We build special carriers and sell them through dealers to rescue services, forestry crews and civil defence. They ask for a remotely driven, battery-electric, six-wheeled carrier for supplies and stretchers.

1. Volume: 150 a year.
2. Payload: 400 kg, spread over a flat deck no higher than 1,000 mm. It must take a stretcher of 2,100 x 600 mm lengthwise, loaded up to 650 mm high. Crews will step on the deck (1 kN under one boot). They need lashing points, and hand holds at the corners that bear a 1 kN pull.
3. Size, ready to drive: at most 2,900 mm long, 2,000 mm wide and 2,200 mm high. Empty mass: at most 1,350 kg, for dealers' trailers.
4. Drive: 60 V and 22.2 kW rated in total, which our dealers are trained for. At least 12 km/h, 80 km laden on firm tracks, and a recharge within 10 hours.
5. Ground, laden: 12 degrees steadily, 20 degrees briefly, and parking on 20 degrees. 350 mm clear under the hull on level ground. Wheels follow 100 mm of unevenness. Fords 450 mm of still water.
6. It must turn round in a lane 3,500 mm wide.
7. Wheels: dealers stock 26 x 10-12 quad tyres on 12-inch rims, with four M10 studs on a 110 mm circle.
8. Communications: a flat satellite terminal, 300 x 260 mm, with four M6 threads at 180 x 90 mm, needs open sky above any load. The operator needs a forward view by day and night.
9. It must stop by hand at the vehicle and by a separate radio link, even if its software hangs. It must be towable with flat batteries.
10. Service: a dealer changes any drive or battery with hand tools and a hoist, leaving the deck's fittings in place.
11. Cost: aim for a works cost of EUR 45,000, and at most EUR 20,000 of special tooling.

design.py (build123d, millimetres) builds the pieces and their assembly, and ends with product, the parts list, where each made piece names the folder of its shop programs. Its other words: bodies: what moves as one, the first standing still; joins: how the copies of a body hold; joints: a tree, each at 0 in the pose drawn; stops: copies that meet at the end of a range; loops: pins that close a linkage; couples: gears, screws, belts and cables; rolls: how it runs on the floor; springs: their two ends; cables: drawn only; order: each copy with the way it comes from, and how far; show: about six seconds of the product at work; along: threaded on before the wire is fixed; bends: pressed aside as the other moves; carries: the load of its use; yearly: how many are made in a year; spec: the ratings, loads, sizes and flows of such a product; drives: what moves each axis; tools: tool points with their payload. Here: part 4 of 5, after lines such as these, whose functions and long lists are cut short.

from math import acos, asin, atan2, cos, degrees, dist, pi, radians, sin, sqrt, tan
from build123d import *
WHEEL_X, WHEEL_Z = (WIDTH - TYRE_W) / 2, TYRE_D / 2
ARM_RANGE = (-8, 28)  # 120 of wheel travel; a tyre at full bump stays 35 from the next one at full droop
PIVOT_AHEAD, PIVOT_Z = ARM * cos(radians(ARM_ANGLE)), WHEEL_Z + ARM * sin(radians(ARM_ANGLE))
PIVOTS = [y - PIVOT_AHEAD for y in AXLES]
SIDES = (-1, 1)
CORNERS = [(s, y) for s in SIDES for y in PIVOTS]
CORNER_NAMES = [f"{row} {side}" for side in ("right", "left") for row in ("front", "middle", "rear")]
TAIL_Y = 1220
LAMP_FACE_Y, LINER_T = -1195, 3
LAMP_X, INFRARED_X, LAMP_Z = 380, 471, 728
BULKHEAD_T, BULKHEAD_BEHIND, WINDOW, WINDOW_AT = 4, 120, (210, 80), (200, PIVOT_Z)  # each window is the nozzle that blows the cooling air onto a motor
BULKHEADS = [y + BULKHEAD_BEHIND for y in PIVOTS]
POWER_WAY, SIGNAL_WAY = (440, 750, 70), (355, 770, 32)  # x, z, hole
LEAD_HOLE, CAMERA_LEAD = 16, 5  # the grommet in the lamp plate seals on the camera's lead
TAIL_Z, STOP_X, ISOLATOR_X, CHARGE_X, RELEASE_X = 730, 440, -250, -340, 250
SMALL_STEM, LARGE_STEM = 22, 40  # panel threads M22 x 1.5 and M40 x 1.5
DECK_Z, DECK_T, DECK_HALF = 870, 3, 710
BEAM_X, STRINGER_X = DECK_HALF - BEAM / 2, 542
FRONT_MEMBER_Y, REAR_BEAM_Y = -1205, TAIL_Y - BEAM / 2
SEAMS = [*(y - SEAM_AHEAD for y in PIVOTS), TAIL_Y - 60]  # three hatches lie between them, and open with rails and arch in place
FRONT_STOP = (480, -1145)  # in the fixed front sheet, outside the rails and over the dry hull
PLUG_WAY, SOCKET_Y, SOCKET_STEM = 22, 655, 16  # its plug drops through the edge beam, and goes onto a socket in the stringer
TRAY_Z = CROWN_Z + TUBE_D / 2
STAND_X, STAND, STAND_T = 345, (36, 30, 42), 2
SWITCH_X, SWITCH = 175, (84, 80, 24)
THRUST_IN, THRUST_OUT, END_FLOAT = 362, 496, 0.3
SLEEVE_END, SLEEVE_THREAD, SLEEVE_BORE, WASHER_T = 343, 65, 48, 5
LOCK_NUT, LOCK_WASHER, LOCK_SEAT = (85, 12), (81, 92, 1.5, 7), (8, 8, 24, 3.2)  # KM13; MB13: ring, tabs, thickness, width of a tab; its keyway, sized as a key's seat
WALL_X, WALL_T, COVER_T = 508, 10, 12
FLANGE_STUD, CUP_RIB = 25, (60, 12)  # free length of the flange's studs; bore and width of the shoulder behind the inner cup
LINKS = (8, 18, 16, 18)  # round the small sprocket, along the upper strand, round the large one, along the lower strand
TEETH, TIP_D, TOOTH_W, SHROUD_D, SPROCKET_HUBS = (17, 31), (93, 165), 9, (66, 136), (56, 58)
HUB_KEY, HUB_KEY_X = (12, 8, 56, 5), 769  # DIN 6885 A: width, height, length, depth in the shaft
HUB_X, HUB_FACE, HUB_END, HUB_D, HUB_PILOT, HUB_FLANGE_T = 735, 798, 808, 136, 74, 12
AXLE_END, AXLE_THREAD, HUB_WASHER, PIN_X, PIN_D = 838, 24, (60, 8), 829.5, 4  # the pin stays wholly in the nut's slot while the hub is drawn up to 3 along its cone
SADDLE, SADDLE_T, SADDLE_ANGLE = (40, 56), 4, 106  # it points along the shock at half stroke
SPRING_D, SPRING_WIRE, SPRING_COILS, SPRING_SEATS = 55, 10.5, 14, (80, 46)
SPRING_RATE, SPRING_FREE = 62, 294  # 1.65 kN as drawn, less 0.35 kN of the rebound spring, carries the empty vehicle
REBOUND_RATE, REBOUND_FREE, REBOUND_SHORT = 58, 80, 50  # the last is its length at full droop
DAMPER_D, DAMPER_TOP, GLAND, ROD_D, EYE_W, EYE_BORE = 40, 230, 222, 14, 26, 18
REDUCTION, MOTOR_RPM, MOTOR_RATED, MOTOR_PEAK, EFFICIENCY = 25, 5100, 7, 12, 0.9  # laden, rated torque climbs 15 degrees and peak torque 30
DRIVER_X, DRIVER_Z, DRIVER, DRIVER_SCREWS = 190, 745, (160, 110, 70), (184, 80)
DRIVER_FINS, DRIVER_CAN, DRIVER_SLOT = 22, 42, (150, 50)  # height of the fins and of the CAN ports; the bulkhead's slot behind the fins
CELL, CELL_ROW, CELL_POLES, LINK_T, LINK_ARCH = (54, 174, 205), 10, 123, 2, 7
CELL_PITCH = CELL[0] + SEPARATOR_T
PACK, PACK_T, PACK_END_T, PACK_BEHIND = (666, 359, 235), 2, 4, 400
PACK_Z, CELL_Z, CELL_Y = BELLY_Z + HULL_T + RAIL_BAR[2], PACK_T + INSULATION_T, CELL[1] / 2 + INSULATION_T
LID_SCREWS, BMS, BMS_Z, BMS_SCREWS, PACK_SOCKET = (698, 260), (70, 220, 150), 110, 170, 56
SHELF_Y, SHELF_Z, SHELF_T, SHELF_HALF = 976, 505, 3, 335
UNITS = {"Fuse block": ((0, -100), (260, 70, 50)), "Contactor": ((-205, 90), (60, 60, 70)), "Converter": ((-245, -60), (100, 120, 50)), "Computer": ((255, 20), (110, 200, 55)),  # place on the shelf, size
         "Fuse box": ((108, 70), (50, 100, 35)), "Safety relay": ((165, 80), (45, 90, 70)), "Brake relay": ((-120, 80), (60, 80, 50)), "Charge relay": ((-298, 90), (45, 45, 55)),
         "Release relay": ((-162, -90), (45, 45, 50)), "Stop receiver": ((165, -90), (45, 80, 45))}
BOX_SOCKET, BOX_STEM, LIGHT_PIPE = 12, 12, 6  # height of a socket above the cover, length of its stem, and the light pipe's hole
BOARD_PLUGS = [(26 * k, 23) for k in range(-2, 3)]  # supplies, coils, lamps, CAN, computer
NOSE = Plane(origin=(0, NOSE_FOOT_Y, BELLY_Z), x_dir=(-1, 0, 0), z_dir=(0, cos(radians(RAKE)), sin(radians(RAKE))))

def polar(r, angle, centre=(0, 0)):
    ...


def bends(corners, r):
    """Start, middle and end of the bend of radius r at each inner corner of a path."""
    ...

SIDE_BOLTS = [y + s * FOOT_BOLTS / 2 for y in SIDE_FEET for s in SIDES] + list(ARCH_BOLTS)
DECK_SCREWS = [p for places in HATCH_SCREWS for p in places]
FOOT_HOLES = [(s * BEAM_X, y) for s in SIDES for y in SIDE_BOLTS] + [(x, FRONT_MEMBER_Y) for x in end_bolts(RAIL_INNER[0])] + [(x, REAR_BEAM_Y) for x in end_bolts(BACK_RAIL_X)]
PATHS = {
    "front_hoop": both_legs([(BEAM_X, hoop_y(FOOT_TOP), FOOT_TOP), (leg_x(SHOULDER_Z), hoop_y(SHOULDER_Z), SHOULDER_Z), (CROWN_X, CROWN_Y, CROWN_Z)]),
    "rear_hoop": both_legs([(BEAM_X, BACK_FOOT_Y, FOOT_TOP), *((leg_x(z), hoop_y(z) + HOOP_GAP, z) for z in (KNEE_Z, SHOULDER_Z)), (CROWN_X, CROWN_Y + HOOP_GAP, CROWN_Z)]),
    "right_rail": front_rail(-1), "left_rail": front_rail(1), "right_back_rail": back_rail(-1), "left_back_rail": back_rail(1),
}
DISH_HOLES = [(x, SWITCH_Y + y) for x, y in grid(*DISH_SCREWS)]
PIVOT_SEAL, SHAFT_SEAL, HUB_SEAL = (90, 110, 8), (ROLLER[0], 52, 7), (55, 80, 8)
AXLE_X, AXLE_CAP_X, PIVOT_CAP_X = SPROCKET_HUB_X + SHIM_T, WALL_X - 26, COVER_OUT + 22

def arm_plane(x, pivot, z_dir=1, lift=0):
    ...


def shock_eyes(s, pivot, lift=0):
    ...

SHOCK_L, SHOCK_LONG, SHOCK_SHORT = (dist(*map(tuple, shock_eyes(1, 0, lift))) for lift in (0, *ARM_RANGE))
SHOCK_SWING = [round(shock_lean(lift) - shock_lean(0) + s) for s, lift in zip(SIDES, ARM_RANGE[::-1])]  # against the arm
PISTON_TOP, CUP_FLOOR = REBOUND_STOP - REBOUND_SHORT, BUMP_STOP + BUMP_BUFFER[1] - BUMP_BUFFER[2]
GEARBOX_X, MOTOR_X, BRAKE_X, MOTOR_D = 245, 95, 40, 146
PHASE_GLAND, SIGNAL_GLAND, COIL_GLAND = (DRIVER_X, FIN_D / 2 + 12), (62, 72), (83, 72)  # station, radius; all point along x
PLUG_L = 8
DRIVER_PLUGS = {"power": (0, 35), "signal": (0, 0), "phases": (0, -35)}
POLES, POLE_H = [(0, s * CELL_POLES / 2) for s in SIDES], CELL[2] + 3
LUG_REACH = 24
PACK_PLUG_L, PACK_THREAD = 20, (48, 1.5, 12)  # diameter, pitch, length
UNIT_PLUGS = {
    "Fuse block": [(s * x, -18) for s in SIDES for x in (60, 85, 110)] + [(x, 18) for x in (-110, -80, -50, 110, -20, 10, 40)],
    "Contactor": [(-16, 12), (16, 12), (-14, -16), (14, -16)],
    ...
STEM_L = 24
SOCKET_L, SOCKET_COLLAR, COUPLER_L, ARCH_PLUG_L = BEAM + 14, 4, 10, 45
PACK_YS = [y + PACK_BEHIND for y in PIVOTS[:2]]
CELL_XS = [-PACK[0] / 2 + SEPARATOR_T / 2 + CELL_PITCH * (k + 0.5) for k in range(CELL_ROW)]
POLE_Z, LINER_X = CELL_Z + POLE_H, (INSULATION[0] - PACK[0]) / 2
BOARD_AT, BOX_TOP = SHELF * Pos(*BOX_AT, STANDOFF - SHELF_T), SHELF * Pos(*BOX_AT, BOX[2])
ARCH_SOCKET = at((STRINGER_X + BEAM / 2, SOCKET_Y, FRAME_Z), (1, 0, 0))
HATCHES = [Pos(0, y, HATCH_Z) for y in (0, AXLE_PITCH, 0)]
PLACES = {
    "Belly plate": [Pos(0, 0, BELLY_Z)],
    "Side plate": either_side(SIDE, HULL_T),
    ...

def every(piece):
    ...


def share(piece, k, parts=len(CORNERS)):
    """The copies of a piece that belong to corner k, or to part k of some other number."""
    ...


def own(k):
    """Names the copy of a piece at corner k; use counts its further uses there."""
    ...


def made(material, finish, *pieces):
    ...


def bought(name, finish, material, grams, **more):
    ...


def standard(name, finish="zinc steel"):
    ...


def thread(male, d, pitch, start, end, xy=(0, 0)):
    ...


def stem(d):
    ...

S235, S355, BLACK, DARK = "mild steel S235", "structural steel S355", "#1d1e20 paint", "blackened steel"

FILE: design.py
RUBBER, PLASTIC, BRIGHT = "black rubber", "black plastic", "aluminium"
GEARMOTOR = "brushless motor 60 V 3.7 kW 5100 rpm with 25:1 two-stage planetary gearbox and splined output, spring-applied 12 Nm brake with 12 V 25 W coil and manual release, Hall sensors and thermistor"
SHOCK = (f"coil-over shock absorber {SHOCK_LONG:.0f} eye to eye, {SHOCK_LONG - SHOCK_SHORT:.0f} stroke, with bump buffer, {REBOUND_RATE} N/mm rebound spring ({REBOUND_FREE} free) "
         f"and main spring {SPRING_WIRE} x {SPRING_D + SPRING_WIRE}, {SPRING_RATE} N/mm, free length {SPRING_FREE}, ground ends")
WHEEL_RATIO = REDUCTION * TEETH[1] / TEETH[0]
LAMP, INFRARED, NOSE_CAM, ARCH_CAM = "LED lamp 12 V 9 W white IP67, with gasket", "infrared LED lamp 12 V 5 W IP67, with gasket", "day and night camera 12 V 4 W IP67, with gasket", "wide-angle low-light camera 12 V 6 W IP67"

PIECES = {
    **made(S355, BLACK, "Belly plate", "Side plate", "Nose plate", "Tail plate", "Motor plate", "Pivot housing", "Skid", "Tow eye", "Tow gusset", "Pivot sleeve", "Arm wall", "Arm cover", "Axle tube", "Axle flange", "Shock saddle", "Tension block", "Foot boss"),
    **made(S355, "steel", "Sprocket hub", "End washer"),
    **made(S235, BLACK, "Lamp plate", "Recess floor", "Recess wall", "Bulkhead", "Seat bar", "Battery bearer", "Camera mount", "Camera plate", "Camera hood", "Right stringer", "Left stringer", "Front member", "Cross member", "Seam member", "End member", "Rear beam",
           "Outrigger", "Right beam", "Left beam", "Right corner", "Left corner", "Lip beam", "Cleat", "Clevis", "Hatch ledge", "Right rail", "Left rail", "Right back rail", "Left back rail", "Rail post", "Rail foot",
           "Front hoop", "Rear hoop", "Arch foot", "Arch gusset", "Arch link", "Antenna tray", "Camera bracket", "Antenna stand", "Hoist eye", "Right arm band", "Left arm band", "Arm guard"),
    **made(S235, "grey paint", "Battery tray", "Battery front", "Battery back", "Battery partition", "Battery lug", "Battery lid", "Shelf"),
    **made("steel DC01", "steel", "Axle shim"),
    **made(S235, "zinc steel", "Mud shield"),
    **made("stainless steel 420", "steel", "Seal ring"),
    **made("aluminium 5052-H32", BRIGHT, "Front deck", "Right deck", "Left deck", "Rear strip", "Long hatch", "Rear hatch", "Lip facet"),
    **made("aluminium 6063-T6", BRIGHT, "Hatch stiffener"),
    **made("aluminium 5052-H32", BRIGHT, "Pressure plate"),
    **made("PC V0", PLASTIC, "Floor liner", "Side liner"),
    **made("copper", "nickel", "Cell link"),
    **made("alloy steel 42CrMo4", "steel", "Drive shaft", "Axle", "Thrust washer"),
    **made("alloy steel 42CrMo4", BLACK, "Hub"),
    **made("steel C45", BLACK, "Pivot cap", "Axle cap"),
    **made("steel C45", "steel", "Drive sprocket"),
    **made("phosphor bronze", "bronze", "Pivot bush"),
    **made("PA12", PLASTIC, "Board cover"),
    **made("FR4", "green", "Control board"),
    # Screws of M8 and over are class 10.9. The hatch screws have a nylon patch and the oil plugs a seal; all others go in with sealing thread locker,
    # which also shuts the tapped holes that lead into the hull, the board's cover and the chain cases. None of these is turned to tension a chain
    **{p: standard("ISO7380 M6x12") for p in ("Manager screw", "Lid screw", "Shelf screw")},
    **{p: standard("ISO7380 M6x16") for p in ("Deck screw", "Controller screw")},
    **{p: standard("ISO7380 M6x10") for p in ("Pole screw", "Lug screw")},
    "Arch screw": standard("ISO7380 M6x12", DARK), "Armour screw": standard("ISO7380 M6x8"), "Camera screw": standard("ISO7380 M4x10"), "Board screw": standard("ISO7380 M3x6"),
    "Foot bolt": standard("ISO7380 M8x25", DARK), "Cover bolt": standard("ISO4017 M8x25"), "Seat bolt": standard("ISO4017 M8x16"),
    "Pivot cap screw": standard("ISO4762 M6x16"), "Axle cap screw": standard("ISO4762 M6x16"), "Flange nut": standard("ISO4032 M10"), "Flange washer": standard("ISO7089 M10"), "Motor screw": standard("ISO4762 M10x25"),
    "Wheel stud": standard("ISO4017 M10x30"), "Upper shock bolt": standard("ISO4017 M12x65"), "Lower shock bolt": standard("ISO4017 M12x60"),
    "Antenna nut": standard("ISO4035 M12x1.5"), "Socket nut": standard("ISO4035 M16x1.5"), "Dowel": standard("ISO2338 8x20", "steel"), "Seat dowel": standard("ISO2338 8x24", "steel"), "Standoff": standard("STANDOFF M3x12"),
    "End screw": standard("ISO4017 M12x30"), "Tension screw": standard("ISO4017 M8x30"), "Tension nut": standard("ISO4035 M8"), "Jack screw": standard("ISO4017 M8x25"), "Drain plug": standard("ISO4017 M12x12"),
    "Fan screw": standard("ISO4762 M6x80"), "Fan nut": standard("ISO7040 M6"),
    "Pivot ring": standard("ORING 60x2.5", RUBBER), "Axle ring": standard("ORING 72x2.5", RUBBER), "Flange ring": standard("ORING 104x2.5", RUBBER),  # NBR
    **{p: bought("square weld nut DIN 928 M12", BLACK, S235, 19, threads=[thread(False, 12, 1.75, 0, 9.5)]) for p in ("Weld nut", "Drain nut")},
    **{p: bought("square weld nut DIN 928 M6", finish, S235, 3, threads=[thread(False, 6, 1, 0, 5)]) for p, finish in (("Arch nut", BLACK), ("Controller nut", BLACK), ("Lid nut", "grey paint"), ("Shelf nut", "grey paint"))},
    "Hatch nut": bought("sealed closed-end rivet nut M6 flat head", "zinc steel", S235, 6, threads=[thread(False, 6, 1, -5, -16)]),
    **{p: bought("self-adhesive closed-cell EPDM foam tape 19 x 2.4", "dark grey plastic", "foam", 25) for p in ("Long tape", "Rear tape")},
    "Grease nipple": bought("grease nipple DIN 71412 A M6x1", "zinc steel", S235, 3, threads=[thread(True, 6, 1, 0, -5.5)]),
    "Flange stud": bought(f"stud DIN 939 M10x{FLANGE_STUD}", "zinc steel", "bolt steel 23MnB4", 19, threads=[thread(True, 10, 1.5, 0, -COVER_T), thread(True, 10, 1.5, 3, FLANGE_STUD)]),
    "Oil plug": bought("hexagon screw plug M10 with captive NBR seal", "zinc steel", S235, 15, threads=[thread(True, 10, 1.5, 0, -10)]),
    "Breather": bought("breather plug M10 with oil-repellent membrane and captive NBR seal, IP68", "nickel", "brass C360", 14, threads=[thread(True, 10, 1.5, 0, -WALL_T)]),
    "Shock shim": bought("shim ring DIN 988 12x18x1", "steel", "steel DC01", 1),
    "Wheel nut": bought("wheel nut M10 with 60 degree cone, class 10", "zinc steel", "steel C45", 18, threads=[thread(False, 10, 1.5, -3, 12.8)]),  # 55 N m
    "Hub washer": bought("hardened heavy washer DIN 6340 25x60x8", DARK, "steel C45", 145),
    "Castle nut": bought("castle nut DIN 979 M24x1.5", "zinc steel", "steel C45", 80, threads=[thread(False, AXLE_THREAD, 1.5, 0, 19)]),
    "Spring pin": bought("slotted spring pin ISO 8752 4x36", DARK, "spring steel", 2),
    "Pivot nut": bought("shaft nut KM13 M65x2", "steel", "steel C45", 200, threads=[thread(False, SLEEVE_THREAD, 2, 0, LOCK_NUT[1])]),  # clamps the thrust washer with 30 kN, on 690 mm2 of shoulder
    "Lock washer": bought("tab washer MB13 DIN 5406", "steel", "steel DC01", 29),
    "Small panel nut": bought("panel nut M22x1.5", "nickel", "brass C360", 12, threads=[thread(False, SMALL_STEM, 1.5, 0, 6)]),
    "Large panel nut": bought("panel nut M40x1.5", "nickel", "brass C360", 35, threads=[thread(False, LARGE_STEM, 1.5, 0, 6)]),
    "Hub key": bought("parallel key DIN 6885 A %dx%dx%d" % HUB_KEY[:3], "steel", "steel C45", 40),
    **{p: bought("spherical roller bearing 22206 C3 30x62x20", "steel", "bearing steel 100Cr6", g) for p, g in (("Roller bearing inner", 180), ("Roller bearing outer", 110))},
    "Circlip": bought("internal circlip DIN 472 62x2", DARK, "spring steel", 11, flexible=True),
    **{p: bought("tapered roller bearing 32008 40x68x19", "steel", "bearing steel 100Cr6", g) for p, g in (("Inner cone", 185), ("Inner cup", 90))},
    **{p: bought("tapered roller bearing 32009 45x75x20", "steel", "bearing steel 100Cr6", g) for p, g in (("Outer cone", 230), ("Outer cup", 110))},
    **{p: bought("double-lip shaft seal DIN 3760 AS %dx%dx%d" % size, RUBBER, "rubber NBR", g) for p, size, g in (("Pivot seal", PIVOT_SEAL, 40), ("Shaft seal", SHAFT_SEAL, 17), ("Hub seal", HUB_SEAL, 36))},
    "Axle sprocket": bought("weld-on duplex plate sprocket 10B-2, 31 teeth, bore 58", "steel", S355, 2950),
    "Chain": bought(f"duplex roller chain ISO 606 10B-2, {sum(LINKS)} links, 44.5 kN", DARK, "steel C45", 1720),  # dips in 0.4 l of oil, filled at the pivot cap up to the plug of the axle cap, and drained under that
    "Rim": bought("steel quad rim 12x8, 4x110", "#151516 paint", "steel DC01", 4800),
    "Tyre": bought("quad tyre 26x10-12, six-ply", "#1b1b1b rubber", "rubber NR", 11000),
    "Hub cap": bought("rubber hub dust cap 74", RUBBER, "rubber EPDM", 45),
    "Shock body": bought(SHOCK, BLACK, S355, 1500), "Shock rod": bought(SHOCK, DARK, S355, 850), "Shock spring": bought(SHOCK, "#141415 paint", "spring steel", 1650),
    "Shock sleeve": bought(SHOCK, "zinc steel", "steel C45", 65), "Bump buffer": bought(SHOCK, RUBBER, "TPU", 22), "Rebound spring": bought(SHOCK, DARK, "spring steel", 110),
    "Gearbox housing": bought(GEARMOTOR, "dark grey paint", "cast iron", 4600), "Gearbox output": bought(GEARMOTOR, "steel", "alloy steel 42CrMo4", 2400),
    "Motor housing": bought(GEARMOTOR, BLACK, "aluminium A380", 1600), "Motor shield": bought(GEARMOTOR, BRIGHT, "aluminium A380", 450),
    "Motor bearing": bought(GEARMOTOR, "steel", "bearing steel 100Cr6", 105), "Motor sensor board": bought(GEARMOTOR, "green", "FR4", 15), "Motor stator": bought(GEARMOTOR, "copper", "electrical steel M270-35A", 5200),
    "Motor rotor": bought(GEARMOTOR, "steel", "electrical steel M270-35A", 3400), "Motor brake": bought(GEARMOTOR, "zinc steel", S235, 2600),
    "Motor controller": bought("brushless motor controller 60 V, 80 A phase rated and 130 A peak, with heat sink, CAN and hard-wired enable input, IP67", BRIGHT, "aluminium A380", 1750),
    "Cell": bought("LiFePO4 prismatic cell 3.2 V 230 Ah", "#2d62b5 plastic", "aluminium 3003-H14", 4100, threads=[thread(False, 6, 1, POLE_H, POLE_H - 9, p) for p in POLES]),
    "Pole lug": bought("pressed end of a copper braid 3 x 25, hole M6", "copper", "copper", 10),
    "Cell pad": bought("self-adhesive foam strip 20 x 38", "dark grey plastic", "foam", 24),
    "Cell separator": bought("self-adhesive epoxy-glass separator sheet for prismatic cells 174 x 205 x 0.4", "#d8c56a plastic", "phenolic laminate", 26),
    "Cell cushion": bought("self-adhesive polyurethane compression pad for prismatic cells 172 x 200 x 3", "dark grey plastic", "foam", 30),
    "Battery manager": bought("battery management unit 20S 250 A with protection, thermistors, 300 A fuse and power socket", PLASTIC, "aluminium A380", 1900,
                              threads=[thread(False, *PACK_THREAD[:2], 0, -PACK_THREAD[2] - 2), *(thread(False, 6, 1, 0, -12, (s * BMS_SCREWS / 2, 0)) for s in SIDES)]),
    "Battery plug": bought("keyed screw-lock power plug 80 V 300 A with CAN pins", "#d9641c plastic", "PA6-GF30 V0", 180, threads=[thread(True, *PACK_THREAD[:2], 0, -PACK_THREAD[2])]),
    "Fuse block": bought("fuse block 80 V with busbars, 6 x 80 A fuses, and a separate bar with a 15 A and an 80 A fuse", PLASTIC, "PBT-GF30 V0", 1300),
    "Contactor": bought("sealed DC contactor 80 V 500 A with precharge and mirror contact, coil 12 V 2 W", PLASTIC, "PBT-GF30 V0", 550),
    "Converter": bought("DC-DC converter 60 V to 12 V 50 A, IP67", BRIGHT, "aluminium A380", 1050),
    "Fuse box": bought("sealed blade fuse box 12 V with minus bar, fuses 20, 15, 15, 5 and 3 x 2 A", PLASTIC, "PBT-GF30 V0", 150),
    "Safety relay": bought("two-channel safety relay 12 V 2 W with cross-short detection and feedback loop, three safety outputs 6 A, in a sealed case", "#d9b21c plastic", "PA6-GF30 V0", 260),
    "Brake relay": bought("two force-guided changeover relays in series 12 V 20 A, coils 2 W, with surge clamp, in a sealed case", PLASTIC, "PBT-GF30 V0", 180),
    "Charge relay": bought("sealed DC relay 80 V 100 A, coil 12 V 3 W", PLASTIC, "PBT-GF30 V0", 190),
    "Release relay": bought("sealed relay 12 V 30 A, normally open, coil 2 W", PLASTIC, "PBT-GF30 V0", 90),
    "Stop receiver": bought("two-channel radio emergency stop receiver 12 V 3 W, PL d, with two safety contacts and antenna diplexer, IP67", "#d9b21c plastic", "PA6-GF30 V0", 240),
    "Board socket": bought("keyed M12 panel socket 4 A with pigtail, stem M16x1.5, with gasket, IP67", "nickel", "brass C360", 25, threads=[thread(True, SOCKET_STEM, 1.5, 0, -BOX_STEM)]),
    "Board socket nut": bought("panel nut M16x1.5", "nickel", "brass C360", 6, threads=[thread(False, SOCKET_STEM, 1.5, 0, 4)]),
    "Cover ring": bought("O-ring 154 x 3", RUBBER, "rubber EPDM", 4),
    "Light pipe": bought("press-in panel light pipe with seal, hole 6, IP67", "clear", "PC", 1),
    "Fan": bought("fan 12 V 80 W 200 x 200 x 60, 325 m3/h at 220 Pa, IP68, with its own thermistor speed control", PLASTIC, "PBT-GF30 V0", 1400),
    "Fan filter": bought("slotted filter cowl for a 200 fan, with washable mat", PLASTIC, "ASA", 280),
    "Whip antenna": bought("UHF whip antenna 50 ohm with spring foot and side-mount base, stud M22x1.5, with gasket", "#3a3c3f plastic", "PA6-GF30", 850, **stem(SMALL_STEM)),
    "Computer": bought("fanless computer 12 V 30 W with radio modem (coaxial socket) and inertial sensor", "dark grey paint", "aluminium A380", 1500),
    "Arch switch": bought("router 12 V 5 W with Ethernet switch, power outputs and GNSS receiver (coaxial input with 5 V bias), IP67", PLASTIC, "PC", 200),
    "Satellite antenna": bought("flat satellite terminal 12 V 40 W", "#3a3c3f plastic", "PC", 1100, threads=[thread(False, 6, 1, 0, 12, p) for p in DISH_HOLES]),
    "Position antenna": bought("GNSS antenna 5 V 0.1 W with stud M12x1.5", PLASTIC, "PC", 60, **stem(12)),
    "Arch camera": bought(ARCH_CAM, BLACK, "aluminium A380", 650), "Arch lens": bought(ARCH_CAM, "#4a5058 plastic", "glass", 10),
    "Nose camera": bought(NOSE_CAM, BLACK, "aluminium A380", 330), "Nose lens": bought(NOSE_CAM, "#4a5058 plastic", "glass", 8),
    "Lamp": bought(LAMP, BLACK, "aluminium A380", 70, **stem(SMALL_STEM)), "Lamp lens": bought(LAMP, "white plastic", "PC", 5),
    "Infrared lamp": bought(INFRARED, BLACK, "aluminium A380", 140, **stem(SMALL_STEM)), "Infrared lens": bought(INFRARED, "#33363b plastic", "PC", 12),
    "Stop button": bought("emergency stop button 22 mm, 3 NC, 6 A, IP67", "#c0281e plastic", "PA6", 70, **stem(SMALL_STEM)),
    "Isolator": bought("battery isolator switch 80 V 500 A, IP67", "#c0281e plastic", "PA6-GF30 V0", 350, **stem(LARGE_STEM)),
    "Charge socket": bought("charging socket 80 V 80 A with pilot pins, interlock switch (2 NC) and cap, IP67", PLASTIC, "PA6-GF30 V0", 160, **stem(LARGE_STEM)),
    "Release socket": bought("socket 12 V 20 A with pilot pin, fuse and cap, IP67", PLASTIC, "PA6-GF30 V0", 50, **stem(SMALL_STEM)),
    "Arch socket": bought("M12 feed-through socket for Ethernet and 12 V 6 A, stem M16x1.5, with gasket, IP67", "nickel", "brass C360", 60,
                          threads=[thread(True, SOCKET_STEM, 1.5, 0, -SOCKET_L), thread(True, 12, 1, SOCKET_COLLAR, SOCKET_COLLAR + COUPLER_L)]),
    "Arch plug": bought("keyed M12 cable plug for Ethernet and 12 V 6 A, IP67", PLASTIC, "PA6", 25, threads=[thread(False, 12, 1, 0, COUPLER_L + 1)]),
    "Harness grommet": bought("split rubber grommet for a 6 mm cable, hole 22 x 3", RUBBER, "rubber EPDM", 4),
    "Harness bush": bought("rubber strain-relief grommet for a 6 mm cable, hole 14", RUBBER, "rubber EPDM", 4),
    **{p: bought(f"rubber grommet {d} x {BULKHEAD_T}", RUBBER, "rubber EPDM", g) for p, d, g in (("Power grommet", POWER_WAY[2], 10), ("Signal grommet", SIGNAL_WAY[2], 5), ("Lead grommet", LEAD_HOLE, 2))},
}
PIECES["Pivot sleeve"]["threads"] = [thread(True, SLEEVE_THREAD, 2, 0, THRUST_IN - 6 - SLEEVE_END)]
PIECES["Axle"]["threads"] = [thread(True, AXLE_THREAD, 1.5, HUB_END + 2 - AXLE_X, AXLE_END - AXLE_X)]

bodies, joins, joints, loops, couples, springs, stops, buffers, drives, order = {"hull": []}, [], [], [], [], [], [], [], [], []


def join(how, copies, *others):
    joins.extend([a, b, how] for a in ([copies] if isinstance(copies, str) else copies) for b in others)


def put(copies, way=None, travel=100, **more):
    return {"put": [copies] if isinstance(copies, str) else list(copies), **({"from": list(way), "travel": travel} if way else {}), **more}


def group(name, *steps):
    return {"group": name, "steps": list(steps)}


TOP, UNDER, FRONT, BACK = (0, 0, 1), (0, 0, -1), (0, -1, 0), (0, 1, 0)
STRINGERS, SIDE_PLATES, BEAMS, CORNER_TUBES = ["Right stringer-1", "Left stringer-1"], every("Side plate"), ["Right beam-1", "Left beam-1"], ["Right corner-1", "Left corner-1"]

# The hull is one MIG weldment, sealed along its outer seams
join("weld", [*SIDE_PLATES, "Nose plate-1", "Tail plate-1", *every("Bulkhead"), *every("Motor plate"), *every("Seat bar"), *every("Battery bearer"), *every("Skid"), *every("Tow gusset"), "Drain nut-1"], "Belly plate-1")
join("weld", ["Nose plate-1", "Lamp plate-1", "Tail plate-1", *every("Bulkhead")], *SIDE_PLATES)
join("weld", every("Recess floor") + every("Recess wall"), "Lamp plate-1")
join("weld", ["Lamp plate-1", "Camera mount-1", "Camera hood-1", "Lip beam-1"], "Nose plate-1")
join("weld", "Camera plate-1", "Camera mount-1")
join("weld", [*every("Tow eye"), *every("Tow gusset"), "Rear beam-1"], "Tail plate-1")
join("weld", ["Front member-1", "Rear beam-1", *every("Cross member"), *every("Seam member"), *every("End member")], *STRINGERS)  # ground flush under the hatches
join("weld", "Front member-1", "Lamp plate-1")
for k in range(len(BULKHEADS)):
    join("weld", f"Cross member-{k + 1}", f"Bulkhead-{k + 1}")
    join("snap", share("Power grommet", k, 3) + share("Signal grommet", k, 3), f"Bulkhead-{k + 1}")
join("snap", "Lead grommet-1", "Lamp plate-1")
join("snap", every("Harness grommet"), BEAMS[1])
join("press", "Harness bush-1", "Rear hoop-1")
for dowel, bar in zip(every("Seat dowel"), every("Seat bar")):
    join("press", dowel, bar)
for k in range(len(SIDES)):
    join("weld", [SIDE_PLATES[k], *share("Hatch ledge", k, 2)], STRINGERS[k])
    join("weld", share("Outrigger", k, 2), STRINGERS[k], BEAMS[k])
    join("weld", ["Rear beam-1", CORNER_TUBES[k], *share("Cleat", k, 2)], BEAMS[k])
    join("weld", CORNER_TUBES[k], "Lip beam-1")
for copy, (x, y) in zip(every("Foot boss"), FOOT_HOLES):
    join("weld", copy, {FRONT_MEMBER_Y: "Front member-1", REAR_BEAM_Y: "Rear beam-1"}.get(y, BEAMS[x > 0]))
for copy, (x, y) in zip(every("Hatch nut"), DECK_SCREWS):
    member = min(zip(SEAMS, ["End member-1", *every("Seam member"), "End member-2"]), key=lambda seam: abs(seam[0] - y))[1]
    join("crimp", copy, STRINGERS[x > 0] if abs(x) == STRINGER_X else member)

order += [put("Belly plate-1"), put([*every("Skid"), "Drain nut-1"], UNDER, 40), put(every("Seat bar") + every("Battery bearer"), TOP, 40), put(every("Motor plate"), TOP, 240), put(every("Bulkhead"), TOP, 420), put(every("Controller nut"), BACK, 20)]
for k, s in enumerate(SIDES):
    order += [put(SIDE_PLATES[k], (s, 0, 0), 200), put(share("Pivot housing", k, 2), (s, 0, 0), 260)]
order += [put("Tail plate-1", BACK, 40), put(every("Tow eye"), BACK, 40), put(every("Tow gusset"), TOP, 400), put("Lamp plate-1", FRONT, 40), put(every("Recess floor"), FRONT, 60), put(every("Recess wall"), FRONT, 120),
          put("Nose plate-1", FRONT, 260), put("Camera mount-1", FRONT, 120), put("Camera plate-1", FRONT, 40), put("Camera hood-1", FRONT, 160),
          put(STRINGERS, TOP, 60), put("Front member-1", TOP, 60), put("Rear beam-1", TOP, 60), put(every("Cross member") + every("Seam member") + every("End member"), TOP, 60), put(every("Outrigger"), TOP, 60),
          put(BEAMS, TOP, 60), put("Lip beam-1", TOP, 120), put(CORNER_TUBES, TOP, 120), put(every("Foot boss") + every("Hatch ledge"), TOP, 60)]
order += [put(share("Cleat", k, 2), (s, 0, 0), 80) for k, s in enumerate(SIDES)]

fitting, wheels_on = [], []
SHOCK_TIP = 12  # a shock goes into its saddle tipped back, and swings up into its clevis

for k, ((s, y), corner) in enumerate(zip(CORNERS, CORNER_NAMES)):
    c, out, into = own(k), (s, 0, 0), (-s, 0, 0)
    arm, wheel, shaft, rotor, damper, rod = (f"{corner} {part}" for part in ("arm", "wheel", "shaft", "rotor", "damper", "rod"))
    low, high = shock_eyes(s, y)
    pivot, hub, radial, line = [s * WALL_X, y, PIVOT_Z], [s * WHEEL_X, y + PIVOT_AHEAD, WHEEL_Z], tuple(arm_plane(0, y).x_dir), (high - low).normalized()

    bodies[arm] = [*map(c, ("Pivot sleeve", "Seal ring", "Thrust washer", "Lock washer", "Pivot nut", "Arm wall", "Arm band", "Arm guard", "Arm cover", "Shock saddle", "Tension block", "Tension nut", "Tension screw", "Axle tube", "Axle flange", "Flange ring",
                            "Pivot cap", "Pivot ring", "Axle cap", "Axle ring", "Oil plug", "Breather", "Roller bearing outer", "Circlip", "Shaft seal", "Chain", "Inner cup", "Outer cup", "Hub seal", "Shock sleeve", "Shock shim", "Lower shock bolt")),
                   c("Oil plug", 1), c("Oil plug", 2), *(n for p in ("Cover bolt", "Dowel", "Pivot cap screw", "Axle cap screw", "Flange stud", "Flange nut", "Flange washer") for n in share(p, k))]
    bodies[wheel] = [*map(c, ("Axle", "Axle shim", "Hub key", "Sprocket hub", "Axle sprocket", "Inner cone", "Outer cone", "Hub", "Mud shield", "Hub washer", "Castle nut", "Spring pin", "Hub cap", "Rim", "Tyre")),
                     c("End washer", 1), c("End screw", 1), *share("Wheel stud", k), *share("Wheel nut", k)]
    bodies[shaft] = [*map(c, ("Drive shaft", "Drive sprocket", "End washer", "End screw", "Roller bearing inner", "Gearbox output"))]
    bodies[rotor], bodies[damper], bodies[rod] = [c("Motor rotor")], [c("Shock body"), c("Shock spring")], [*map(c, ("Shock rod", "Bump buffer", "Rebound spring"))]  # the spring's top goes with the rod

    hinge = lambda name, on, place, **more: {"name": name, "type": "hinge", "on": on, "moves": name, "at": list(place), "axis": [1, 0, 0], **more}
    # An arm keeps no setting: the ground's load moves it against the shock
    joints += [hinge(arm, "hull", pivot, range=list(ARM_RANGE), holds_by="load"), hinge(wheel, arm, hub), hinge(shaft, arm, pivot), hinge(rotor, "hull", [s * GEARBOX_X, y, PIVOT_Z]), hinge(damper, arm, low, range=SHOCK_SWING),
               {"name": rod, "type": "slide", "on": damper, "moves": rod, "at": list(low + line * DAMPER_TOP), "axis": list(line), "range": [SHOCK_SHORT - SHOCK_L, SHOCK_LONG - SHOCK_L]}]
    loops.append({"between": [rod, "hull"], "at": list(high), "axis": [1, 0, 0]})
    stops += [{"joint": arm, "at": end, "between": [c("Shock rod"), c("Shock body")]} for end in ARM_RANGE]
    buffers.append([c("Bump buffer"), c("Shock body")])
    springs += [{"copy": c("Shock spring"), "from": [damper, list(low + line * SPRING_SEATS[0])], "to": [rod, list(high - line * SPRING_SEATS[1])]},
                {"copy": c("Rebound spring"), "from": [rod, list(low + line * PISTON_TOP)], "to": [damper, list(low + line * GLAND)]}]
    couples += [{"follows": shaft, "drive": wheel, "ratio": TEETH[1] / TEETH[0], "between": [c("Drive sprocket"), c("Axle sprocket")], "belt": c("Chain")},
                {"follows": rotor, "drive": shaft, "ratio": REDUCTION, "between": [c("Motor rotor"), c("Gearbox output")], "unit": True}]
    drives.append({"joint": wheel, "by": [c("Motor stator"), c("Motor rotor")], "rated": round(MOTOR_RATED * WHEEL_RATIO * EFFICIENCY), "peak": round(MOTOR_PEAK * WHEEL_RATIO * EFFICIENCY),
                   "speed": round(6 * MOTOR_RPM / WHEEL_RATIO), "brake": True})

    join("weld", c("Pivot housing"), c("Motor plate"), SIDE_PLATES[s > 0])
    join("weld", [c("Motor plate"), *share("Controller nut", k)], f"Bulkhead-{k % len(PIVOTS) + 1}")
    join("weld", c("Clevis"), share("Outrigger", s > 0, 2)[k % len(PIVOTS)], c("Weld nut"))
    join("weld", [c("Pivot sleeve"), c("Arm band"), c("Arm guard")], c("Arm wall"))
    join("weld", [c("Shock saddle"), c("Tension block")], c("Arm cover"))
    join("weld", c("Axle flange"), c("Axle tube"))
    join("weld", c("Axle sprocket"), c("Sprocket hub"))
    join("press", [c("Pivot bush"), c("Pivot bush", 1), c("Pivot seal")], c("Pivot housing"))
    join("press", [c("Inner cone"), c("Outer cone"), c("Spring pin")], c("Axle"))
    join("press", [c("Inner cup"), c("Outer cup"), c("Hub seal")], c("Axle tube"))
    join("press", share("Dowel", k), c("Arm band"))
    join("snap", c("Circlip"), c("Pivot sleeve"))
    for piece, seat in (("Roller bearing inner", "Drive shaft"), ("Shaft seal", "Pivot sleeve"), ("Seal ring", "Pivot sleeve"), ("Mud shield", "Hub"), ("Hub cap", "Hub"), ("Tyre", "Rim")):
        join("press", c(piece), c(seat))

    order += [group(f"{corner} shock mount", put(c("Clevis")), put(c("Weld nut"), into, 20)), put(f"@{corner} shock mount", UNDER, 60)]
    fitting += [
        group(f"{corner} tension screw", put(c("Tension screw")), put(c("Tension nut"), radial, 20)),
        group(f"{corner} cover", put(c("Arm cover")), put([c("Shock saddle"), c("Tension block")], out, 20), put(f"@{corner} tension screw", tuple(-Vector(radial)), 20), put(share("Flange stud", k), out, 30)),
        group(f"{corner} drive shaft", put(c("Drive shaft")), put([c("Roller bearing inner"), c("Roller bearing outer")], into, 210)),
        group(f"{corner} sprocket", put(c("Sprocket hub")), put(c("Axle sprocket"), into, 40)),
        group(f"{corner} axle", put(c("Axle")), put([c("Outer cone"), c("Outer cup")], into, 200)),
        group(f"{corner} axle tube", put(c("Axle tube")), put(c("Axle flange"), into, 30), put(f"@{corner} axle", out, 210), put([c("Inner cone"), c("Inner cup")], into, 70),
              put(c("Hub seal"), out, 130), put(c("Flange ring"), into, 60)),
        group(f"{corner} hub", put(c("Hub")), put(share("Wheel stud", k), into, 40), put(c("Mud shield"), into, 20)),
        *(group(f"{corner} {end.lower()} cap", put(c(f"{end} cap")), put(c(f"{end} ring"), way, 20)) for end, way in (("Pivot", into), ("Axle", out))),
        # The large sprocket is laid into the case with its chain; the axle is pushed through it once the cover is on, and is screwed fast from the other side
        group(f"{corner} case", put(c("Arm wall")), put(c("Pivot sleeve"), into, 30), put(c("Arm band"), out, 30), put(c("Arm guard"), out, 80), put(share("Dowel", k), out, 30), put(c("Seal ring"), into, 180),
              put(f"@{corner} drive shaft", out, 300), put(c("Circlip"), out, 60), put(c("Drive sprocket"), out, 60), put(c("End washer"), out, 20), put(c("End screw"), out, 40),
              put(f"@{corner} sprocket", out, 60), put(c("Chain"), in_place="opened"), put(f"@{corner} cover", out, 40), put(share("Cover bolt", k), out, 40),
              put(f"@{corner} axle tube", out, 80), put(share("Flange washer", k), out, 20), put(share("Flange nut", k), out, 20),
              put(c("Axle shim"), into, 30), put(c("End washer", 1), into, 30), put(c("End screw", 1), into, 50),
              put(f"@{corner} axle cap", into, 30), put(share("Axle cap screw", k), into, 30), put([c("Oil plug", 1), c("Oil plug", 2), c("Breather")], into, 20),
              put(f"@{corner} pivot cap", out, 30), put(share("Pivot cap screw", k), out, 30), put(c("Oil plug"), out, 20),
              put(c("Shaft seal"), into, 70), put(c("Hub key"), radial, 20), put(f"@{corner} hub", out, 120),
              put(c("Hub washer"), out, 40), put(c("Castle nut"), out, 40), put(c("Spring pin"), radial, 50)),
        put(c("Pivot bush"), into, 90), put(c("Pivot bush", 1), out, 70), put(c("Pivot seal"), out, 30), put(f"@{corner} case", out, 450),
        put(c("Thrust washer"), into, 80), put(c("Lock washer"), into, 80), put(c("Pivot nut"), into, 80), put(c("Grease nipple"), TOP, 20),
        put([*map(c, ("Shock body", "Shock rod", "Bump buffer", "Rebound spring", "Shock spring", "Shock sleeve")), c("Shock sleeve", 1)],
            turn={"at": list(low), "axis": [1, 0, 0], "angle": -SHOCK_TIP}, path=[list(line.rotate(Axis.X, -SHOCK_TIP) * 48), [s * 240, 0, 0]]),
        put(c("Shock shim"), tuple(-arm_plane(0, y, lift=SADDLE_ANGLE).x_dir), 40), put(c("Shock shim", 1), BACK, 40), put([c("Upper shock bolt"), c("Lower shock bolt")], out, 100)]
    wheels_on += [group(f"{corner} tyre", put(c("Rim")), put(c("Tyre"), in_place="opened")),  # its beads are levered over the rim's flange
                  put(f"@{corner} tyre", out, 260), put(share("Wheel nut", k), out, 100), put(c("Hub cap"), out, 100)]

order += [put(every("Hatch nut") + every("Seat dowel"), TOP, 30), put("Drain plug-1", UNDER, 20), put(every("Armour screw"), tuple(-NOSE.z_dir), 20), put(every("Power grommet") + every("Signal grommet") + every("Lead grommet"), BACK, 20),
          put("Arch socket-1", (1, 0, 0), 60), put("Socket nut-1", (-1, 0, 0), 20), *fitting]
for k, (s, y) in enumerate(CORNERS):
    motor = [copy for piece, kind in PIECES.items() if kind.get("bought") == GEARMOTOR for copy in share(piece, k)]
    order += [put(motor, path=[[-s * 56, 0, 0], [0, 0, 420]])]
    order += [put(screw, path=[[-s * 40, 0, 0], [0, (place.position.Y - y) / 5, 0], [0, 0, 420]]) for screw, place in zip(share("Motor screw", k), PLACES["Motor screw"][4 * k:])]
order += [put(every("Motor controller"), path=[[0, -60, 0], [0, 0, 220]]), put(every("Controller screw"), path=[[0, -90, 0], [0, 0, 220]])]

for k, s in enumerate(SIDES):
    tray, front, back, partition, lid, manager, connector = (f"Battery {part}-{k + 1}" for part in ("tray", "front", "back", "partition", "lid", "manager", "plug"))
    join("weld", [front, back, partition], tray)
    for end, plate in enumerate((back, front)):
        join("weld", share("Lid nut", 2 * k + end, 4) + share("Battery lug", 2 * k + end, 4), plate)
    join("glue", share("Cell pad", k, 2), lid)
    floor, outer, middle = f"Floor liner-{k + 1}", share("Side liner", 2 * k, 4), share("Side liner", 2 * k + 1, 4)
    join("glue", [floor, *outer], tray)
    for row, liner in enumerate(middle):  # stuck to the first cell of its row, which the jack screws don't move
        cells = share("Cell", 2 * k + row, 4)
        join("glue", liner, cells[0])
        for separator, cell in zip(share("Cell separator", 2 * k + row, 4), cells + cells[-1:]):
            join("glue", separator, cell)
    plates = share("Pressure plate", k, 2)
    for plate, cushion in zip(plates, share("Cell cushion", k, 2)):
        join("glue", cushion, plate)
        order += [group(plate, put(plate), put(cushion, (-s, 0, 0), 20))]
    order += [group(f"battery lid {k + 1}", put(lid), put(share("Cell pad", k, 2), UNDER, 30)),
              group(f"battery {k + 1}", put(tray), put(front, (s, 0, 0), 20), put(back, (-s, 0, 0), 20), put(partition, TOP, 240), put(share("Lid nut", k, 2), UNDER, 20),
                    put(share("Battery lug", 2 * k, 4), (-s, 0, 0), 40), put(share("Battery lug", 2 * k + 1, 4), (s, 0, 0), 40),
                    put(floor, TOP, 240), put(outer, TOP, 240), put(share("Cell", k, 2), TOP, 250), put(share("Cell separator", k, 2), TOP, 240), *(put(liner, TOP, 240) for liner in middle),
                    *(put(f"@{plate}", TOP, 240) for plate in plates), put(share("Jack screw", k, 2), (s, 0, 0), 30),
                    put(manager, TOP, 240), put(connector, (s, 0, 0), 30), put(share("Manager screw", k, 2), (s, 0, 0), 30),
                    put(share("Cell link", k, 2) + share("Pole lug", k, 2), TOP, 40), put(share("Pole screw", k, 2) + share("Lug screw", k, 2), TOP, 40),
                    put(f"@battery lid {k + 1}", TOP, 60), put(share("Lid screw", k, 2), TOP, 20)), put(f"@battery {k + 1}", TOP, 430)]

TO_TAIL = [[0, -110, 0], [0, 0, 300]]
order += [put(every("Fan"), path=TO_TAIL), put(every("Fan filter"), BACK, 40), put(every("Fan screw"), BACK, 90), put(every("Fan nut"), path=TO_TAIL)]
join("weld", every("Shelf nut"), "Shelf-1")
join("press", every("Standoff"), "Shelf-1")  # self-clinching
join("press", "Light pipe-1", "Board cover-1")
order += [group("board cover", put("Board cover-1"), put([*every("Board socket"), "Light pipe-1"], TOP, 40), put(every("Board socket nut"), UNDER, 60), put("Cover ring-1", UNDER, 10)),
          group("electrics", put("Shelf-1"), put(every("Shelf nut"), UNDER, 20), put(every("Standoff"), UNDER, 20), put("Control board-1", TOP, 20), put(every("Board screw"), TOP, 20), put("@board cover", TOP, 40),
                put([f"{name}-1" for name in UNITS], TOP, 80), put(every("Shelf screw"), TOP, 80)), put("@electrics", TOP, 430), put(every("Seat bolt"), TOP, 40),
          *(put([f"{body}-{k}", f"{glass}-{k}"], FRONT, 100) for body, glass in (("Lamp", "Lamp lens"), ("Infrared lamp", "Infrared lens")) for k in (1, 2)), put(every("Small panel nut")[:4], BACK, 30),
          put([*every("Stop button")[:2], "Isolator-1", "Charge socket-1", "Release socket-1", "Whip antenna-1"], BACK, 40), put(every("Small panel nut")[4:7] + every("Large panel nut"), path=TO_TAIL),
          put(every("Small panel nut")[7], path=[TO_TAIL[0], [-60, 0, 0], TO_TAIL[1]]),
          put(["Nose camera-1", "Nose lens-1"], FRONT, 70), put(every("Camera screw"), FRONT, 50)]

# The fixed sheets of the deck are bedded in polyurethane adhesive, which also fills their seams, and are clamped by the feet of rails and arch
join("glue", "Front deck-1", "Front member-1", "End member-1", *STRINGERS, *BEAMS)
join("glue", "Rear strip-1", "Rear beam-1", "End member-2")
for k, sheet in enumerate(("Right deck-1", "Left deck-1")):
    join("glue", sheet, STRINGERS[k], BEAMS[k], "Rear beam-1", *share("Outrigger", k, 2))
    join("glue", "Front deck-1", share("Outrigger", k, 2)[len(PIVOTS)])
join("weld", every("Lip facet"), "Front deck-1")  # TIG
order += [group("front deck", put("Front deck-1"), *(put(f"Lip facet-{k + 1}", (s, -1, 0), 30) for k, s in enumerate(SIDES))), put("@front deck", TOP, 120),
          put(["Right deck-1", "Left deck-1", "Rear strip-1"], TOP, 40),
          put(every("Stop button")[2:], TOP, 40), put(every("Small panel nut")[8:], path=[[0, 0, -44], [0, 120, 0], [0, 0, 300]])]  # the nuts come in by the front hatch
for k, side in enumerate(("Right", "Left")):
    rail, back, post = f"{side} rail-1", f"{side} back rail-1", f"Rail post-{k + 1}"
    under_post, rear, outer, inner, tail = share("Rail foot", k, 2)
    join("weld", [post, rear, inner], rail)
    join("weld", under_post, post)
    join("weld", [outer, tail], back)
    order += [group(f"{side} rail", put(rail), put(post, UNDER, 30), put([under_post, rear, inner], UNDER, 20)), put(f"@{side} rail", TOP, 40),
              group(f"{side} back rail", put(back), put([outer, tail], UNDER, 20)), put(f"@{side} back rail", TOP, 40)]
join("weld", [*every("Arch foot"), *every("Arch gusset"), *every("Arch link"), *every("Hoist eye"), "Antenna tray-1", "Camera bracket-1"], "Front hoop-1", "Rear hoop-1")
join("weld", "Antenna stand-1", "Front hoop-1")
join("weld", share("Arch nut", 0, 2), "Antenna tray-1")
join("weld", share("Arch nut", 1, 2), "Camera bracket-1")
order += [group(name, put(f"{sheet}-1"), put(share("Arch nut", k, 2), TOP, 20)) for k, (name, sheet) in enumerate((("tray", "Antenna tray"), ("bracket", "Camera bracket")))]
order += [group("arch", put("Front hoop-1"), put(every("Arch foot"), UNDER, 20), put("Rear hoop-1", BACK, 120),
                *(put([f"Arch gusset-{k + 1}", f"Arch link-{k + 1}"], (s, 0, 0), 60) for k, s in enumerate(SIDES)), put("@bracket", UNDER, 80), put(every("Hoist eye"), UNDER, 40), put("@tray", TOP, 40), put("Antenna stand-1", TOP, 30),
                put("Harness bush-1", FRONT, 20), put("Satellite antenna-1", TOP, 20), put("Arch switch-1", UNDER, 60), put(["Arch camera-1", "Arch lens-1"], UNDER, 30), put(every("Arch screw"), UNDER, 40),
                put("Position antenna-1", TOP, 40), put("Antenna nut-1", path=[[0, 0, -24], [0, -40, 0]])),
          put("Harness grommet-2", TOP, 20), put("@arch", TOP, 40), put("Harness grommet-1", UNDER, 20), put("Arch plug-1", path=[[20, 0, 0], [0, 0, -50], [160, 0, 0]])]
for k, s in enumerate(SIDES):
    order += [put(every("Foot bolt")[k * len(SIDE_BOLTS):][:len(SIDE_BOLTS)], path=[[0, 0, 40], [s * 60, 0, 0]])]
order += [put(every("Foot bolt")[2 * len(SIDE_BOLTS):], TOP, 260), *wheels_on]

# The hatches go on last, and come off first for motors, controllers, batteries and board
HATCH_SHEETS = [*every("Long hatch"), "Rear hatch-1"]
HATCH_WAYS = ([[0, 0, 60], [0, 60, 0], [0, 0, 220]], [[0, 0, 280], [0, -300, 0]], [[0, 0, 280], [0, -900, 0]])
for k, (sheet, tape, way) in enumerate(zip(HATCH_SHEETS, [*every("Long tape"), "Rear tape-1"], HATCH_WAYS)):
    join("glue", [tape, f"Hatch stiffener-{k + 1}"], sheet)
    order += [group(f"hatch {k + 1}", put(sheet), put([tape, f"Hatch stiffener-{k + 1}"], UNDER, 20)), put(f"@hatch {k + 1}", path=way), put(share("Deck screw", k, len(HATCHES)), path=way)]

# Supply rails
#   60 V (64 V nominal): two LiFePO4 packs of 20 cells and 230 Ah in parallel, 250 A each through their management units and 300 A fuses, on 50 mm2 leads
#         to the isolator, and on 95 mm2 to the contactor and the fuse block.
#   60 V branches: six of 80 A, twin 10 mm2 in silicone, one to each motor controller (65 A at rated power, limited to 75 A; 70 A in the phases at rated torque, 120 A at peak).
#   Charging, 60 A: behind the isolator and ahead of the contactor, through the 80 A fuse at the tap and the charge relay, on 16 mm2.
#         Only the charger's 12 V pilot closes that relay, so the open socket is dead; a plug in it opens the stop loop, so the vehicle can't drive off.
#   12 V, 50 A: the converter, fed from the same tap through the 15 A fuse. Its fuse box supplies both fans (20 A fuse; 13.5 A), the computer (15 A; 9 A with the arch),
#         the six brake coils (15 A; 12.5 A), the lamps (5 A; 2.4 A), and through 2 A each the board's logic, the safety relay with the coils it feeds, and the stop receiver.
#   3.3 V, 0.1 A: the regulator on the control board.
# Each motor: three phases, and one signal lead for Hall sensors and thermistor, from its controller; the brake coil has a lead of its own from the brake relay.
# The control board commands the six controllers on one CAN chain, and reads both packs. It feeds the lamps from their own rail through short-proof switches, so a smashed lamp
# stops nothing else. It switches the minus side of the coils of contactor and brake relay, and reads both back; it lets go half a second after the last command,
# or when its watchdog runs out.
# Stop: two contacts each of all four buttons, of the stop receiver and of the charging socket's interlock lie in the two channels of the safety relay. The receiver has a radio channel
# of its own, and opens on the operator's button or when that link is lost. The relay's three outputs, each of two contacts in series, go on three leads to the contactor's coil,
# the brake relay's coils and the controllers' enable core; none passes the board. So a stop blocks all bridges, cuts the 60 V branches and closes all six brakes without any program,
# and whatever the rolling motors generate. It arms again only when the mirror contacts of contactor and brake relay show that none has welded.
# Towing: the brake relay at rest connects the brake coils to the release relay, and that to 12 V from the towing vehicle. The release relay's coil hangs on the socket's pilot pin,
# through a hold-to-run switch in the towing lead and the third contact of all four stop buttons: the brakes close on any button, when the switch is let go, or if the lead parts.
# Cooling: the fans blow 650 m3/h through the hull, which carries off the 3.6 kW that are lost at rated power and their own heat with a rise of 18 K. It passes each bulkhead at 3.7 m/s,
# along the fins: a gearmotor (470 W) and a controller (130 W) each run about 35 K above that air, 80 C in the nose on a day of 30 C, and the front pack lies in air of 42 C.
# Leads that come to one terminal end in one point, and a twin or multicore lead is drawn as one cable
# The computer reaches the nose camera directly, the whip by a coaxial lead through the stop receiver's diplexer, and the arch switch by one lead with a plug at the foot of the arch.
# The arch switch serves the arch camera and the satellite antenna; the coaxial lead of the position antenna ends at its GNSS receiver.

def lead(d, colour, *corners):
    corners = [Vector(c) for c in corners]
    ways = [(b - a).normalized() for a, b in zip(corners, corners[1:])]
    points = [(corners[0], ways[0])]
    for (start, _, end), before, after in zip(bends(corners, 3.4 * d), ways, ways[1:]):
        points += [(start, before), (end, after)]
    points.append((corners[-1], ways[-1]))
    return {"d": d, "finish": f"{colour} rubber", "through": [["hull", [round(v, 1) for v in p], [round(v, 3) for v in way]] for p, way in points]}


def plug(unit, k):
    (x, y), size = UNITS[unit]
    return Vector(x + UNIT_PLUGS[unit][k][0], SHELF_Y + y + UNIT_PLUGS[unit][k][1], SHELF_Z + size[2] + PLUG_L)


def board_plug(k):
    return (BOX_TOP * Pos(*BOARD_PLUGS[k], BOX_SOCKET)).position


def rising(point, z):
    return point, Vector(point.X, point.Y, z)


def hop(d, colour, a, b, z):
    return lead(d, colour, *rising(a, z), *rising(b, z)[::-1])


def lane(way, s, k, r):
    """Place k of seven in a bulkhead's cable way."""
    x, z = polar(r, 60 * k, way[:2]) if k < 6 else way[:2]
    return s * x, z


def from_rear_bay(start, x, z, y=BULKHEADS[2] + 70):
    return *rising(start, z), (x, y, z)


def tail_pole(x, z=TAIL_Z):
    return Vector(x, TAIL_Y - STEM_L, z)


def to_tail(d, colour, start, pole):
    return lead(d, colour, *rising(start, pole.Z), (pole.X, TAIL_Y - 100, pole.Z), pole)


cables = []
for k, (s, y) in enumerate(CORNERS):
    row, face = k % len(PIVOTS), y + BULKHEAD_BEHIND - BULKHEAD_T / 2 - DRIVER[2]
    x, z = lane(POWER_WAY, s, row + 1, 18)
    power, signal, phases = (Vector(s * DRIVER_X, face, DRIVER_Z + DRIVER_PLUGS[p][1]) for p in ("power", "signal", "phases"))
    cables += [lead(14, "orange", *from_rear_bay(plug("Fuse block", 3 * (s > 0) + row), x, z, BULKHEADS[2] + 60 + 14 * row), (x, face - 70, z), (power.X, face - 70, power.Z), power),
               lead(13, "orange", phases, (phases.X, y, phases.Z), (phases.X, y, PIVOT_Z + PHASE_GLAND[1])),
               lead(7, "grey", signal, (signal.X, y + 20, signal.Z), (s * SIGNAL_GLAND[0], y, signal.Z), (s * SIGNAL_GLAND[0], y, PIVOT_Z + SIGNAL_GLAND[1]))]

for row, (y, way) in enumerate(zip(PIVOTS, (2, 5, 6))):
    (x, z), (right, left) = lane(SIGNAL_WAY, -1, way, 8), (Vector(s * COIL_GLAND[0], y, PIVOT_Z + COIL_GLAND[1]) for s in SIDES)
    cables += [lead(6, "brown", *from_rear_bay(plug("Brake relay", 1), x, z), (x, y - 30, z), *rising(right, z)[::-1]), hop(5, "brown", right, left, right.Z + 40)]

can_port = lambda s, row, end: Vector(s * (DRIVER_X + end * (DRIVER[0] / 2 + PLUG_L)), BULKHEADS[row] - BULKHEAD_T / 2 - DRIVER_CAN, DRIVER_Z)
for d, colour, start, way in ((5, "violet", board_plug(3), 3), (4, "yellow", plug("Safety relay", 1), 6)):  # CAN and enable
    (x, z), port = lane(SIGNAL_WAY, 1, way, 8), can_port(1, 2, 1)
    cables += [lead(d, colour, *from_rear_bay(start, x, z), (x, port.Y, z), (x - 40, port.Y, port.Z), port)]
cables += [lead(5, "violet", can_port(-1, row, -1), can_port(1, row, -1)) for row in range(len(PIVOTS))]
for s, row in ((-1, 2), (1, 1)):
    (x, z), a, b = lane(SIGNAL_WAY, s, 3, 8), can_port(s, row, 1), can_port(s, row - 1, 1)
    cables += [lead(5, "violet", a, (x - s * 30, a.Y, a.Z), (x, a.Y - 90, z), (x, b.Y, z), (x - s * 40, b.Y, b.Z), b)]

for s, y in zip(SIDES, PACK_YS):
    socket_x, socket_z = s * (PACK[0] / 2 + PACK_PLUG_L), PACK_Z + BMS_Z
    for side, colour in ((-1, "red"), (1, "black")):
        x, z = lane(POWER_WAY, s, 4.5 + side / 2, 18)
        run = [(socket_x, y + 14 * side, socket_z), (x - s * 20, y + 14 * side, socket_z), (x, y + 14 * side + 40, z)]
        pole = tail_pole(ISOLATOR_X + 5 * s - 8)
        minus = plug("Fuse block", 6 if s < 0 else 9)
        cables += [lead(13, colour, *run, *([(x, 1040 + 20 * s, z), (pole.X, 1100 + 20 * s, pole.Z), pole] if side < 0 else [(x, minus.Y + 30, z), *rising(minus, z)[::-1]]))]
        on_manager = lambda v: rising(Vector(s * (PACK[0] / 2 - BMS[0] / 2), y + side * v, PACK_Z + BMS_Z + BMS[2] / 2), link_z)[::-1]
        inner, outer, link_z = CELL_Y - CELL_POLES / 2, CELL_Y + CELL_POLES / 2, PACK_Z + POLE_Z + LINK_T / 2
        cables += [lead(3, colour, (s * (CELL_XS[-1] + LUG_REACH), y + side * inner, link_z), *on_manager(inner))]  # flat braids, 3 x 25
        for first, edge, way, end in ((CELL_XS[0], inner + 12, inner + 22, inner + 32), (CELL_XS[0], outer - 12, outer - 22, BMS[1] / 2 - 10)):  # sense ribbons, tapped at each link
            cables += [lead(2, "white", (s * first, y + side * edge, link_z), (s * first, y + side * way, link_z), (s * (CELL_XS[-1] + CELL_PITCH), y + side * way, link_z), *on_manager(end))]
    x, z = lane(SIGNAL_WAY, s, 4, 8)
    cables += [lead(4, "violet", *from_rear_bay(board_plug(3) + Vector(3 * s, 0, 0), x, z), (x, y + 70, z), (s * 400, y, z - 60), (s * 400, y, socket_z + 18), (socket_x, y, socket_z + 18))]
    for k, lamp_x in enumerate((LAMP_X, INFRARED_X)):
        x, z = lane(SIGNAL_WAY, s, k, 8)
        cables += [lead(4, "black", *from_rear_bay(board_plug(2) + Vector(2 * s * (k + 1), 0, 0), x, z), (x, LAMP_FACE_Y + 200, z), (s * lamp_x, LAMP_FACE_Y + 90, LAMP_Z), (s * lamp_x, LAMP_FACE_Y + STEM_L, LAMP_Z))]

for s in SIDES:  # a six-core lead puts the three contacts of each front stop button in series with those of the tail button on its side
    (x, z), pole, (stop_x, stop_y) = lane(POWER_WAY, s, 6, 18), tail_pole(s * STOP_X, TAIL_Z + 7), (s * FRONT_STOP[0], FRONT_STOP[1])
    cables += [lead(6, "yellow", (stop_x, stop_y, DECK_Z - STEM_L), (stop_x, stop_y, DECK_Z - 80), (x, stop_y + 105, z), (x, TAIL_Y - 120, z), (x, TAIL_Y - 70, pole.Z), pole)]

switched, live = tail_pole(ISOLATOR_X + 11), plug("Contactor", 0)
x, z = lane(SIGNAL_WAY, 1, 2, 8)
harness_x, harness_z = lane(SIGNAL_WAY, 1, 5, 8)
back_leg = PATHS["rear_hoop"][-2:-5:-1]
socket_end, plug_end = (ARCH_SOCKET.position.X + v for v in (-SOCKET_L, SOCKET_COLLAR + ARCH_PLUG_L))
switch_side, switch_z = lambda s: SWITCH_X + s * SWITCH[0] / 2, TRAY_Z - SWITCH[2] / 2 - 4
puck_z = TRAY_Z + STAND[2] + 10
cables += [
    lead(18, "red", switched, (switched.X, live.Y, TAIL_Z), live),
